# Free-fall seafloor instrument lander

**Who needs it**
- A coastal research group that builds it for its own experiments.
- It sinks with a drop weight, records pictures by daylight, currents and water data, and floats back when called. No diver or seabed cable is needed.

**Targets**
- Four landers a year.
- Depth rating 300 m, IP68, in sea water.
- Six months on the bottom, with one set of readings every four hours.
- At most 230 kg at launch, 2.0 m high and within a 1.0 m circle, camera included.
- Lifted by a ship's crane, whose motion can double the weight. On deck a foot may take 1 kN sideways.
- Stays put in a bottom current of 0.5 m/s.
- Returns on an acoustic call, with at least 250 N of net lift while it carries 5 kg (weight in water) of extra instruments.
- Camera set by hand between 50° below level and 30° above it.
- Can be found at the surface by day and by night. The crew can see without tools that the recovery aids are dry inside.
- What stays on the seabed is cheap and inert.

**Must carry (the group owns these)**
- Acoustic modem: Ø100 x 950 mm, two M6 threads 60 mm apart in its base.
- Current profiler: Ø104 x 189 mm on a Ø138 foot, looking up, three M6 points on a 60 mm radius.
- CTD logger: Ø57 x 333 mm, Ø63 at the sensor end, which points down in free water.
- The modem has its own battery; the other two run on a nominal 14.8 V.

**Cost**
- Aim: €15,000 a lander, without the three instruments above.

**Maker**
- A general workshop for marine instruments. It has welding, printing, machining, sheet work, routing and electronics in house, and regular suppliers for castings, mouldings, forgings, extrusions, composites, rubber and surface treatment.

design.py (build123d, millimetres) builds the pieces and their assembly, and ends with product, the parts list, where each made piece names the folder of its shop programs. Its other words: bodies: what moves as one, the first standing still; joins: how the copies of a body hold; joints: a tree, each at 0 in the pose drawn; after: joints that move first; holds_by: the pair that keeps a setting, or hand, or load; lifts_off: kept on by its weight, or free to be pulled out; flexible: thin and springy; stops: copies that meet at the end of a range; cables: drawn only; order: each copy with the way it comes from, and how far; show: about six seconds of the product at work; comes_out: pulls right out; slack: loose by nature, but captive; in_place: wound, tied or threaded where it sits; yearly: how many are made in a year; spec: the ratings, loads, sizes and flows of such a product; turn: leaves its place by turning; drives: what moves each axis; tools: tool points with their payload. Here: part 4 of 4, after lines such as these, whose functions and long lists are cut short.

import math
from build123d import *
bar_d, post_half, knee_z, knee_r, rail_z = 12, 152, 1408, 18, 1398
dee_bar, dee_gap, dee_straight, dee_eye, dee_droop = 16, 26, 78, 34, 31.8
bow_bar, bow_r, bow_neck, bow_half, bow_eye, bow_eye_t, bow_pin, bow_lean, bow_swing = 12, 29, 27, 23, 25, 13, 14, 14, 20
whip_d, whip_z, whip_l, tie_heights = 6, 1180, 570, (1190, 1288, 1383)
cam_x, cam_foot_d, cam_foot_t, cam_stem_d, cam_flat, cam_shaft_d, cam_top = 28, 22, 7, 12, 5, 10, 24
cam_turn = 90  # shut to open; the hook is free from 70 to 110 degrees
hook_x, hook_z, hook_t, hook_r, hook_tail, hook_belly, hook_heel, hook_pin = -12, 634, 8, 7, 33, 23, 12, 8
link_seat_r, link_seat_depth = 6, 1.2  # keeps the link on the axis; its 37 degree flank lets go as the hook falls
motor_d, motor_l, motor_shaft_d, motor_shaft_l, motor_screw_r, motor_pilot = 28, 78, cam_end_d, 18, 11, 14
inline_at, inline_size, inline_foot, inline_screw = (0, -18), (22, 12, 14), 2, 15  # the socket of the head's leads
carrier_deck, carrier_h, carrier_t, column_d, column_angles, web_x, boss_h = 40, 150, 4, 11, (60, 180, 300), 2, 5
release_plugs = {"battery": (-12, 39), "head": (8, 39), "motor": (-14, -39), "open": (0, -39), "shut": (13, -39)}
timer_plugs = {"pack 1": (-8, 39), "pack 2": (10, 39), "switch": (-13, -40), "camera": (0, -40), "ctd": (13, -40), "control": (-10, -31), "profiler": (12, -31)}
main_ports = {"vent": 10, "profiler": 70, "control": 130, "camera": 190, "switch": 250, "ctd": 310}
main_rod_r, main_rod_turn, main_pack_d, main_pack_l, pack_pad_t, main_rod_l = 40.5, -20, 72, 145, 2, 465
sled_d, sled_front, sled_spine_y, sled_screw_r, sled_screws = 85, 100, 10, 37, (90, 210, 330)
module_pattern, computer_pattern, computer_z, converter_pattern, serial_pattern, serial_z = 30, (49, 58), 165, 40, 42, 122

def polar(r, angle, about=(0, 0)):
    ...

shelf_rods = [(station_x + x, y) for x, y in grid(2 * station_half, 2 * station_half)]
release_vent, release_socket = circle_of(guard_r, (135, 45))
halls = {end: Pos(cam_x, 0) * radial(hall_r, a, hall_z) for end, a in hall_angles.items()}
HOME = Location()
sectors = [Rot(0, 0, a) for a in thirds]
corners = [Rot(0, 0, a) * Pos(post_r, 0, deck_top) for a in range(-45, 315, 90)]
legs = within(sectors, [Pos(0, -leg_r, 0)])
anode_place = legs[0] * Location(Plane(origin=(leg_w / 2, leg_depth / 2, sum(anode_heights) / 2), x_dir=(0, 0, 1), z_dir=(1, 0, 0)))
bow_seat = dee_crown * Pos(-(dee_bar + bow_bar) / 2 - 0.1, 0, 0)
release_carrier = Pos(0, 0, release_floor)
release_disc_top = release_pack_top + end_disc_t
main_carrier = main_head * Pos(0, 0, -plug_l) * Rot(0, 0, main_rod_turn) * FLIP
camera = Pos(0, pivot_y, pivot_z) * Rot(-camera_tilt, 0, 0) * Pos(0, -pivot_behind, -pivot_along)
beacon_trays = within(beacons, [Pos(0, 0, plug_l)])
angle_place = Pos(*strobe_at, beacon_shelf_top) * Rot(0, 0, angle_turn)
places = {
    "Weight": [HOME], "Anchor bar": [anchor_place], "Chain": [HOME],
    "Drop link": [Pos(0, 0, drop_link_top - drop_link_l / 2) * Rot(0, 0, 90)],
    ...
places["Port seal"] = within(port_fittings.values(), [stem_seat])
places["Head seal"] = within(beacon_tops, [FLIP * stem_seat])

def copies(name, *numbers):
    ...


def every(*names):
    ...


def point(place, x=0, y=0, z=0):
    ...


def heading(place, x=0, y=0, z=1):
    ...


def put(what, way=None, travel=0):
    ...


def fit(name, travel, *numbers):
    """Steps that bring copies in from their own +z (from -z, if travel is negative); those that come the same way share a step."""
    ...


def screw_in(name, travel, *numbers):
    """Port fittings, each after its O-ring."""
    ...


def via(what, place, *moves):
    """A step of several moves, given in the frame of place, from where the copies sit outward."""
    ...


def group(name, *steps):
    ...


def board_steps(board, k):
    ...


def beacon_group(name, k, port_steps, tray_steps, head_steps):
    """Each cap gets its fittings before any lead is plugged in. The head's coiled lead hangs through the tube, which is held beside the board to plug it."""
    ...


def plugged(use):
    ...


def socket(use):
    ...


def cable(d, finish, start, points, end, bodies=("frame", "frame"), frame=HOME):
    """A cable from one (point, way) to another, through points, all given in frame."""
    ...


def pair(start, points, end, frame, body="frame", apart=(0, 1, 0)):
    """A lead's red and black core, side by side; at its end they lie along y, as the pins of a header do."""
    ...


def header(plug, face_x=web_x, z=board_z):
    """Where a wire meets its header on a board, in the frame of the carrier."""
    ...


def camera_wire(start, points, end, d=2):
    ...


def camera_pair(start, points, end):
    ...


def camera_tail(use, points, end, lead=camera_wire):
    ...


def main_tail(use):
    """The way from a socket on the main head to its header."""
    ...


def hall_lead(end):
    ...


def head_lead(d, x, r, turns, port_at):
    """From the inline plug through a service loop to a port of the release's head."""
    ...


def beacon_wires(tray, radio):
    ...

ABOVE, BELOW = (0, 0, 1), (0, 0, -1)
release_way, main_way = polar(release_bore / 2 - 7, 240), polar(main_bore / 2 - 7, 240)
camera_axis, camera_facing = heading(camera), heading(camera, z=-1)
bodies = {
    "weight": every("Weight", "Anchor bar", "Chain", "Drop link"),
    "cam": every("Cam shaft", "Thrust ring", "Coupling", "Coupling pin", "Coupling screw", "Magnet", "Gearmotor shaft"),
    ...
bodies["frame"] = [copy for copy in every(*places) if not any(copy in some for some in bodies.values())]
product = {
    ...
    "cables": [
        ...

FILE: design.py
        # The beacon's lanyard, its loop round the post's knee and its loose end
        cable(2.5, "black fabric", ((post_half + 7, -post_half + 4, tie_heights[-1]), (1, 0.5, -1)), [(167, -146, 1345), (174, -141, 1275), (205, -118, 1243), (237, -91, 1270)], ((242, -70, 1338), (0, 0.1, 1))),
        cable(2.5, "black fabric", ((post_half + 8, -post_half + 3, tie_heights[-1] + 4), ABOVE), [(160, -142, 1400), (153, -141, 1412), (149, -149, 1422), (141, -153, 1412), (142, -160, 1400)],
              ((post_half - 3, -post_half - 8, tie_heights[-1] + 4), BELOW)),
        cable(2.5, "black fabric", ((246, -65, 1338), BELOW), [(248, -70, 1315)], ((248, -73, 1292), BELOW)),
        *pair(((-19, 10, carrier_h), BELOW), [], header(release_plugs["battery"]), release_carrier),
        cable(3.5, "grey plastic", ((inline_at[0], inline_at[1] - inline_size[1] / 2, release_disc_top + 8), (-0.4, -1, 0)),
              [(-12, -32, release_disc_top + 8), (*release_way, release_disc_top - 2), (*release_way, 330), (*release_way, 170), (*release_way, 145), (-21, -21, 133)], header(release_plugs["head"]), frame=release_carrier),
        head_lead(2, -4, 19, 2, (0, 0)), head_lead(3, 4, 28, 1, release_socket),
        *pair(((cam_x, 0, carrier_deck + carrier_t + motor_l), ABOVE), [(20, 10, 134), (12, 21, 122), (6, 35, 106), (-12, 33, 88), (-21, 20, 66)], header(release_plugs["motor"]), release_carrier),
        *[hall_lead(end) for end in halls],
        *pair(*main_tail("camera"), main_carrier),
        *[cable(3, "grey plastic", *main_tail(use), frame=main_carrier) for use in ("switch", "control", "profiler", "ctd")],
        *pair(((-20, 7, carrier_h), BELOW), [], header(timer_plugs["pack 1"]), main_carrier),
        *pair(((*polar(main_pack_d / 2, 240), carrier_h + main_pack_l + 30), (*polar(0.6, 240), -1)), [(*main_way, 290), (*main_way, 175), (*main_way, 144), (-22, -22, 132)],
              header(timer_plugs["pack 2"]), main_carrier),
        *camera_tail("power", [(14, 15, 232), (-4, 25, 208)], (-4, 25, computer_z + 15), camera_pair),
        camera_tail("beacon", [], (0, -6, computer_z + 52)), camera_tail("control", [], (-18, -4, computer_z + 52)),
        camera_tail("control", [(-19, 25, 215), (-18, 25, 150)], (-12, 24, serial_z + 13)), camera_tail("modem", [(17, 27, 215), (17, 26, 150)], (9, 24, serial_z + 13)),
        camera_wire(((15, 24, serial_z + 13), ABOVE), [(24, 23, 152), (24, 20, 212), (21, 8, 232)], ((18, -4, computer_z + 52), BELOW)),  # USB
        *camera_pair(((6, 25, computer_z + 15), ABOVE), [(2, 24, 216), (-8, 10, 236), (-22, -14, 226), (-25, -16, 198)], ((-24.5, -4.6, computer_z + 18), (0, 1, -0.3))),
        camera_wire(((0, 2.5, computer_z - 32.5), BELOW), [(0, -6, sled_front + 8)], ((0, -6, sled_front - boss_h), BELOW), 0.6),  # ribbon
        *beacon_wires(beacon_trays[0], radio=True), *beacon_wires(beacon_trays[1], radio=False)],
    "order": [
        put(bodies["weight"]),
        group("release",
              put(["Release base-1"]), put(["Shaft seal-1"], BELOW, 25), put(["Support ring-1"], BELOW, 25), put(["Outer shaft seal-1"], BELOW, 25),
              put(["Outer bush-1"], BELOW, 20), put(["Inner bush-1"], ABOVE, 20), put(["Cam shaft-1"], BELOW, 70),
              put(["Release seal-2"], ABOVE, 40), put(["Release seal-1"], ABOVE, 45), put(every("Thrust seat", "Thrust ring"), ABOVE, 30),
              put(["Coupling-1"], ABOVE, 20), *fit("Coupling pin", 25), *fit("Magnet", 5),
              group("release drive", put(["Release carrier-1"]), via(every("Gearmotor", "Gearmotor shaft"), HOME, (0, 0, motor_shaft_l + 1), (60, 0, 0)), *fit("Motor screw", 50), *fit("Hall switch", 40), *board_steps("Release board-1", 0)),
              put(["@release drive"], ABOVE, 50), *fit("Coupling screw", 40), *fit("Release rod", 170), *fit("Release insulator", 220), put(["Release pack-1"], ABOVE, 220),
              put(["Release disc-1"], ABOVE, 20), *fit("Pack nut", 15, 1, 2, 3), *fit("Inline socket", 20), *fit("Inline screw", 20),
              put(["Release tube-1"], ABOVE, 400), *fit("Release base screw", 50), put(["Fork pad-1"], BELOW, 45), put(["Fork-1"], BELOW, 45),
              *fit("Fork bush", -50), *fit("Fork washer", 50), *fit("Fork screw", 65), *fit("Button anode", 50),
              group("release head", put(["Release head-1"]), put(["Release seal-4"], BELOW, 15), put(["Release seal-3"], BELOW, 20), *screw_in("Transducer", 25), *screw_in("Vent plug", 60, 1), *socket("release")),
              # The head is held beside the tube's mouth, on its service loops, while their plug goes in
              *fit("Inline plug", 60), put(["@release head"], ABOVE, 30), *fit("Release head screw", 70), *fit("Guard pillar", 50),
              group("guard", put(["Guard plate-1"]), put(["Release eye-1"], ABOVE, 10), *fit("Eye bush", -12)), put(["@guard"], ABOVE, 10), *fit("Guard screw", 110), *fit("Switch plug", 20, 2)),
        group("main housing",
              put(["Main head-1"]), put(["Main seal-4"], BELOW, 15), put(["Main seal-3"], BELOW, 20), *screw_in("Vent plug", 25, 2), *[step for use in main_ports if use != "vent" for step in socket(use)],
              group("timer", put(["Main carrier-1"]), *board_steps("Timer board-1", 1)), put(["@timer"], BELOW, 10), *fit("Main rod", 170), *fit("Rod insulator", 310),
              put(["Main pack-1"], BELOW, 310), put(["Pack pad-1"], BELOW, 175), put(["Main pack-2"], BELOW, 170), put(["Main disc-1"], BELOW, 20), *fit("Pack nut", 15, 4, 5, 6),
              put(["Main tube-1"], BELOW, 490), *fit("Main head screw", 50),
              group("main base", put(["Main base-1"]), put(["Main seal-2"], ABOVE, 15), put(["Main seal-1"], ABOVE, 20)), put(["@main base"], BELOW, 30), *fit("Main base screw", 60)),
        group("camera",
              put(["Camera cap-1"]), put(["Camera seal-4"], camera_facing, 15), put(["Camera seal-3"], camera_facing, 20), *screw_in("Penetrator", 25, 1, 2, 3, 4), *screw_in("Vent plug", 35, 3),
              put(["Camera sled-1"], camera_facing, 10), *fit("Sled screw", 200), *fit("Camera module", 10), *fit("Computer", 55), *fit("Converter", 30), *fit("Serial module", 30), *fit("Module screw", 70),
              put(["Camera tube-1"], camera_facing, 280), *fit("Camera cap screw", 45), put(["Liner-1"], camera_axis, 100),
              group("camera front", put(["Window flange-1"]), put(["Camera seal-2"], camera_axis, 15), put(["Camera seal-1"], camera_axis, 20), put(["Window seal-1"], camera_facing, 5)),
              put(["@camera front"], camera_facing, 45), *fit("Window", 10), *fit("Bezel", 25), *fit("Bezel screw", 50), {"put": ["Camera tape-1"], "in_place": "wound"}),
        beacon_group("radio beacon", 0, screw_in("Penetrator", 25, 5), [*fit("GNSS receiver", 15), *fit("GNSS screw", 20)],
                     [put(every("Antenna gland", "Antenna"), ABOVE, 35), *fit("Beacon lid", 170), *fit("Lid screw", 15)]),
        beacon_group("strobe beacon", 1, socket("strobe"), [], fit("Strobe", 25)),
        group("float", put(["Float-1"]), *fit("Rod sleeve", 330)),
        group("cage",
              put(["Deck-1"]), *fit("Post", 10), put(["Apex disc-1"], ABOVE, 20), put(["Apex lug-1"], ABOVE, 10), *[put([rail], heading(Rot(0, 0, 90 * k), 1, 0, 0), 20) for k, rail in enumerate(copies("Rail"))],
              *[put([brace], heading(corner, 1, 0, 1), 20) for brace, corner in zip(copies("Brace"), corners)], *fit("Bush stud", 10, 1, 2, 3), *fit("Deck stud", 10)),
        *[group(f"leg {k + 1}", put([f"Leg-{k + 1}"]), put([f"Foot plate-{k + 1}"], heading(leg, 0, 1, 0), 20)) for k, leg in enumerate(legs)],
        group("shackles", put(["Dee shackle-1"]), put(["Bow shackle-1"], heading(bow_seat, -1, 0, 0), 140) | {"turn": {"at": point(bow_seat), "axis": heading(bow_seat), "angle": bow_swing}},
              *fit("Bow pin", 70)),
        group("hanger", put(["Centre rod-1"]), *fit("Centre nut", -40), *fit("Centre washer", -35), *fit("Left-hand nut", -35), put(["Clevis-1"], BELOW, 30)),
        group("lander",
              put(["Lower plate-1"]), put(copies("Leg arm"), BELOW, 10), *fit("Bush stud", 10, 4, 5, 6), put(["@float"], ABOVE, 10), put(["@cage"], ABOVE, 10),
              *fit("Hanger rod", -350), *fit("Shelf rod", -500), *fit("Plate nut", 620), *fit("Deck nut", 170), *fit("Guide bush", 35), *fit("Bush washer", 20), *fit("Bush nut", 20), *fit("Grommet", 15),
              put(["@hanger"], BELOW, 30), put(["@release"], BELOW, 560), *fit("Clevis bolt", 75), *fit("Clevis nut", 30), *fit("Key screw", 25),
              group("ctd", put(every("CTD", "CTD cap", "CTD head")), put(["CTD clamp-1"], ABOVE, 210), put(["CTD collar-1"], ABOVE, 130), *fit("Collar screw", 30), *fit("Clamp nut", 12, 3), *socket("ctd end"), *plugged("ctd end")),
              put(["@ctd"], BELOW, 300), *fit("Clamp screw", 35), *fit("Clamp nut", 12, 1, 2),
              put(copies("Shelf nut"), BELOW, 175), group("main shelf", put(["Instrument shelf-1"]), put(["Saddle-1"], ABOVE, 10)), put(["@main shelf"], BELOW, 180),
              put(["Instrument shelf-2"], BELOW, 175), *fit("Shelf under nut", 170),
              put(["@main housing"], ABOVE, 1130), put(every("Modem", "Modem guard"), ABOVE, 1380), *socket("modem end"), *fit("Shelf screw", 25),
              *[put([f"@leg {k + 1}"], heading(leg, 0, -1, 0), 50) for k, leg in enumerate(legs)],
              *[put(copies("Leg shim", 2 * k + 1, 2 * k + 2), heading(leg, 0, 1, 0), 45) for k, leg in enumerate(legs)], *fit("Leg bolt", 22), *fit("Leg washer", 20), *fit("Leg nut", 20),
              *fit("Tie nut", 10), *fit("Tie rod", 560), *[via([nut], HOME, [12 * v for v in heading(place)], (0, 0, 60)) for nut, place in zip(copies("Tie back nut"), places["Tie back nut"])],
              put(copies("Block nut"), BELOW, 65),
              *[group(f"block {k + 1}", put([f"End block-{k + 1}"]), put([f"Block floor nut-{k + 1}"], heading(sector, 1, 0, 0), 40)) for k, sector in enumerate(sectors)],
              *[put([f"@block {k + 1}"], BELOW, 55) for k in range(3)], put(["Ring-1"], BELOW, 15), *fit("Ring nut", 10),
              *fit("Spoke nut", 10), *[put(copies("Spoke back nut", 2 * k + 1), heading(sector, 1, 0, 0), 40) for k, sector in enumerate(sectors)], *fit("Spoke", 230), *fit("Spoke back nut", 70, 2, 4, 6),
              put(every("Anode strap", "Anode"), heading(anode_place), 10), *fit("Anode bolt", 25), *fit("Anode nut", 20),
              *[step for use in ("camera", "control", "profiler", "ctd", "modem end") for step in plugged(use)], *fit("Switch plug", 20, 1),
              via(["Camera bracket-1"], HOME, (0, 0, 25), (0, -120, 0)),
              group("profiler", put(every("Profiler", "Profiler head")), *socket("profiler end"), *plugged("profiler end")), via(["@profiler"], HOME, (0, 0, 25), (0, 200, 0)),
              *[step for name in ("Stud washer", "Stud nut") for step in (via(copies(name, 1, 2), HOME, (0, 0, 18), (0, -120, 0)), *fit(name, 18, 3, 4, 5))],
              group("beacons", put(["Beacon shelf-1"]), *fit("Edge screw", 15), *fit("Sleeve peg", 30), put(["Beacon sleeve-1"], ABOVE, 10), put(["@radio beacon"], ABOVE, 130), {"put": ["Beacon tape-1"], "in_place": "wound"},
                    put(["Beacon skirt-1"], BELOW, 25), *fit("Skirt nut", 35), *fit("Sleeve screw", 60), put(["Lead socket-1"], (-1, 0, 0), 30), *fit("Socket washer", 25), *fit("Socket nut", 25),
                    put(["@strobe beacon"], ABOVE, 60), *fit("Beacon screw", 25), put(["Beacon angle-1"], heading(angle_place, 1, 0, 0), 40), *fit("Angle bolt", 40), *fit("Angle washer", 25), *fit("Angle nut", 25),
                    *fit("Beacon clamp", 180), *plugged("strobe")),
              *fit("Beacon shelf under nut", -70), *fit("Beacon shelf washer", 70, 5, 6, 7, 8), via(["@beacons"], HOME, (0, 0, 88), (170, 0, 0)),
              *[via([copy], HOME, (0, 0, 50), (-40, y, 0), (0, 2 * y, 0)) for name in ("Beacon shelf washer", "Beacon shelf nut") for copy, (_, y) in zip(copies(name, 1, 2), shelf_rods)],
              *fit("Beacon shelf washer", 50, 3, 4), *fit("Beacon shelf nut", 50, 3, 4), *fit("Switch plug", 60, 3),
              put(["Cradle-1"], heading(camera, 0, -1, 0), 150), put(copies("Friction washer"), ABOVE, 50), *fit("Pivot bolt", 25), *fit("Pivot washer", 20), *fit("Pivot nut", 20),
              put(["@camera"], heading(camera, 0, -1, 0), 150), {"put": ["Band clamp-1"], "in_place": "threaded"},
              put(["Whip-1"], (0, -1, 0), 20), {"put": every("Whip tie", "Lanyard tie", "Leg tie", "Rod tie"), "in_place": "tied"}, put(["@shackles"], ABOVE, 60), *fit("Dee pin", 70)),
        # On deck the hook stays on its screw: it is swung up through the link by its tab, the deck lead shuts the cam, and the centre rod is turned taut by its flats and locked
        put(["@lander"], ABOVE, 520), via(["Hook-1"], Rot(0, -20, 0), (-55, 0, 0)) | {"turn": {"at": [cam_x - cam_foot_d / 2, 0, hook_z], "axis": [0, -1, 0], "angle": 20}},
        via(["Hook screw-1"], HOME, (0, -45, 0), (-250, -250, 0)), *fit("Hook nut", 15)],
    "show": [{"move": {"camera tilt": 40}, "seconds": 1}, {"move": {"camera tilt": 0}, "seconds": 0.8}, {"move": {"release": cam_turn}, "seconds": 1.2}, {"move": {"hook": 90}, "seconds": 0.4},
             {"move": {"rise": 450}, "seconds": 2}, {"move": {"lifting shackle": 90 + dee_droop}, "seconds": 0.8}],
    # In sea water it weighs 305 N with the sinker, which keeps it still in a current of 0.55 m/s; without it, it lifts 350 N. The hook is rated for twice the sinker's weight in air.
    "spec": {"grams": 183000, "volts": 14.8, "ip": 68, "loads": [{"on": "Hook-1", "newtons": 1900, "way": [0, 0, -1], "at": [0, 0, hook_z + hook_r - link_seat_depth]}]},
}
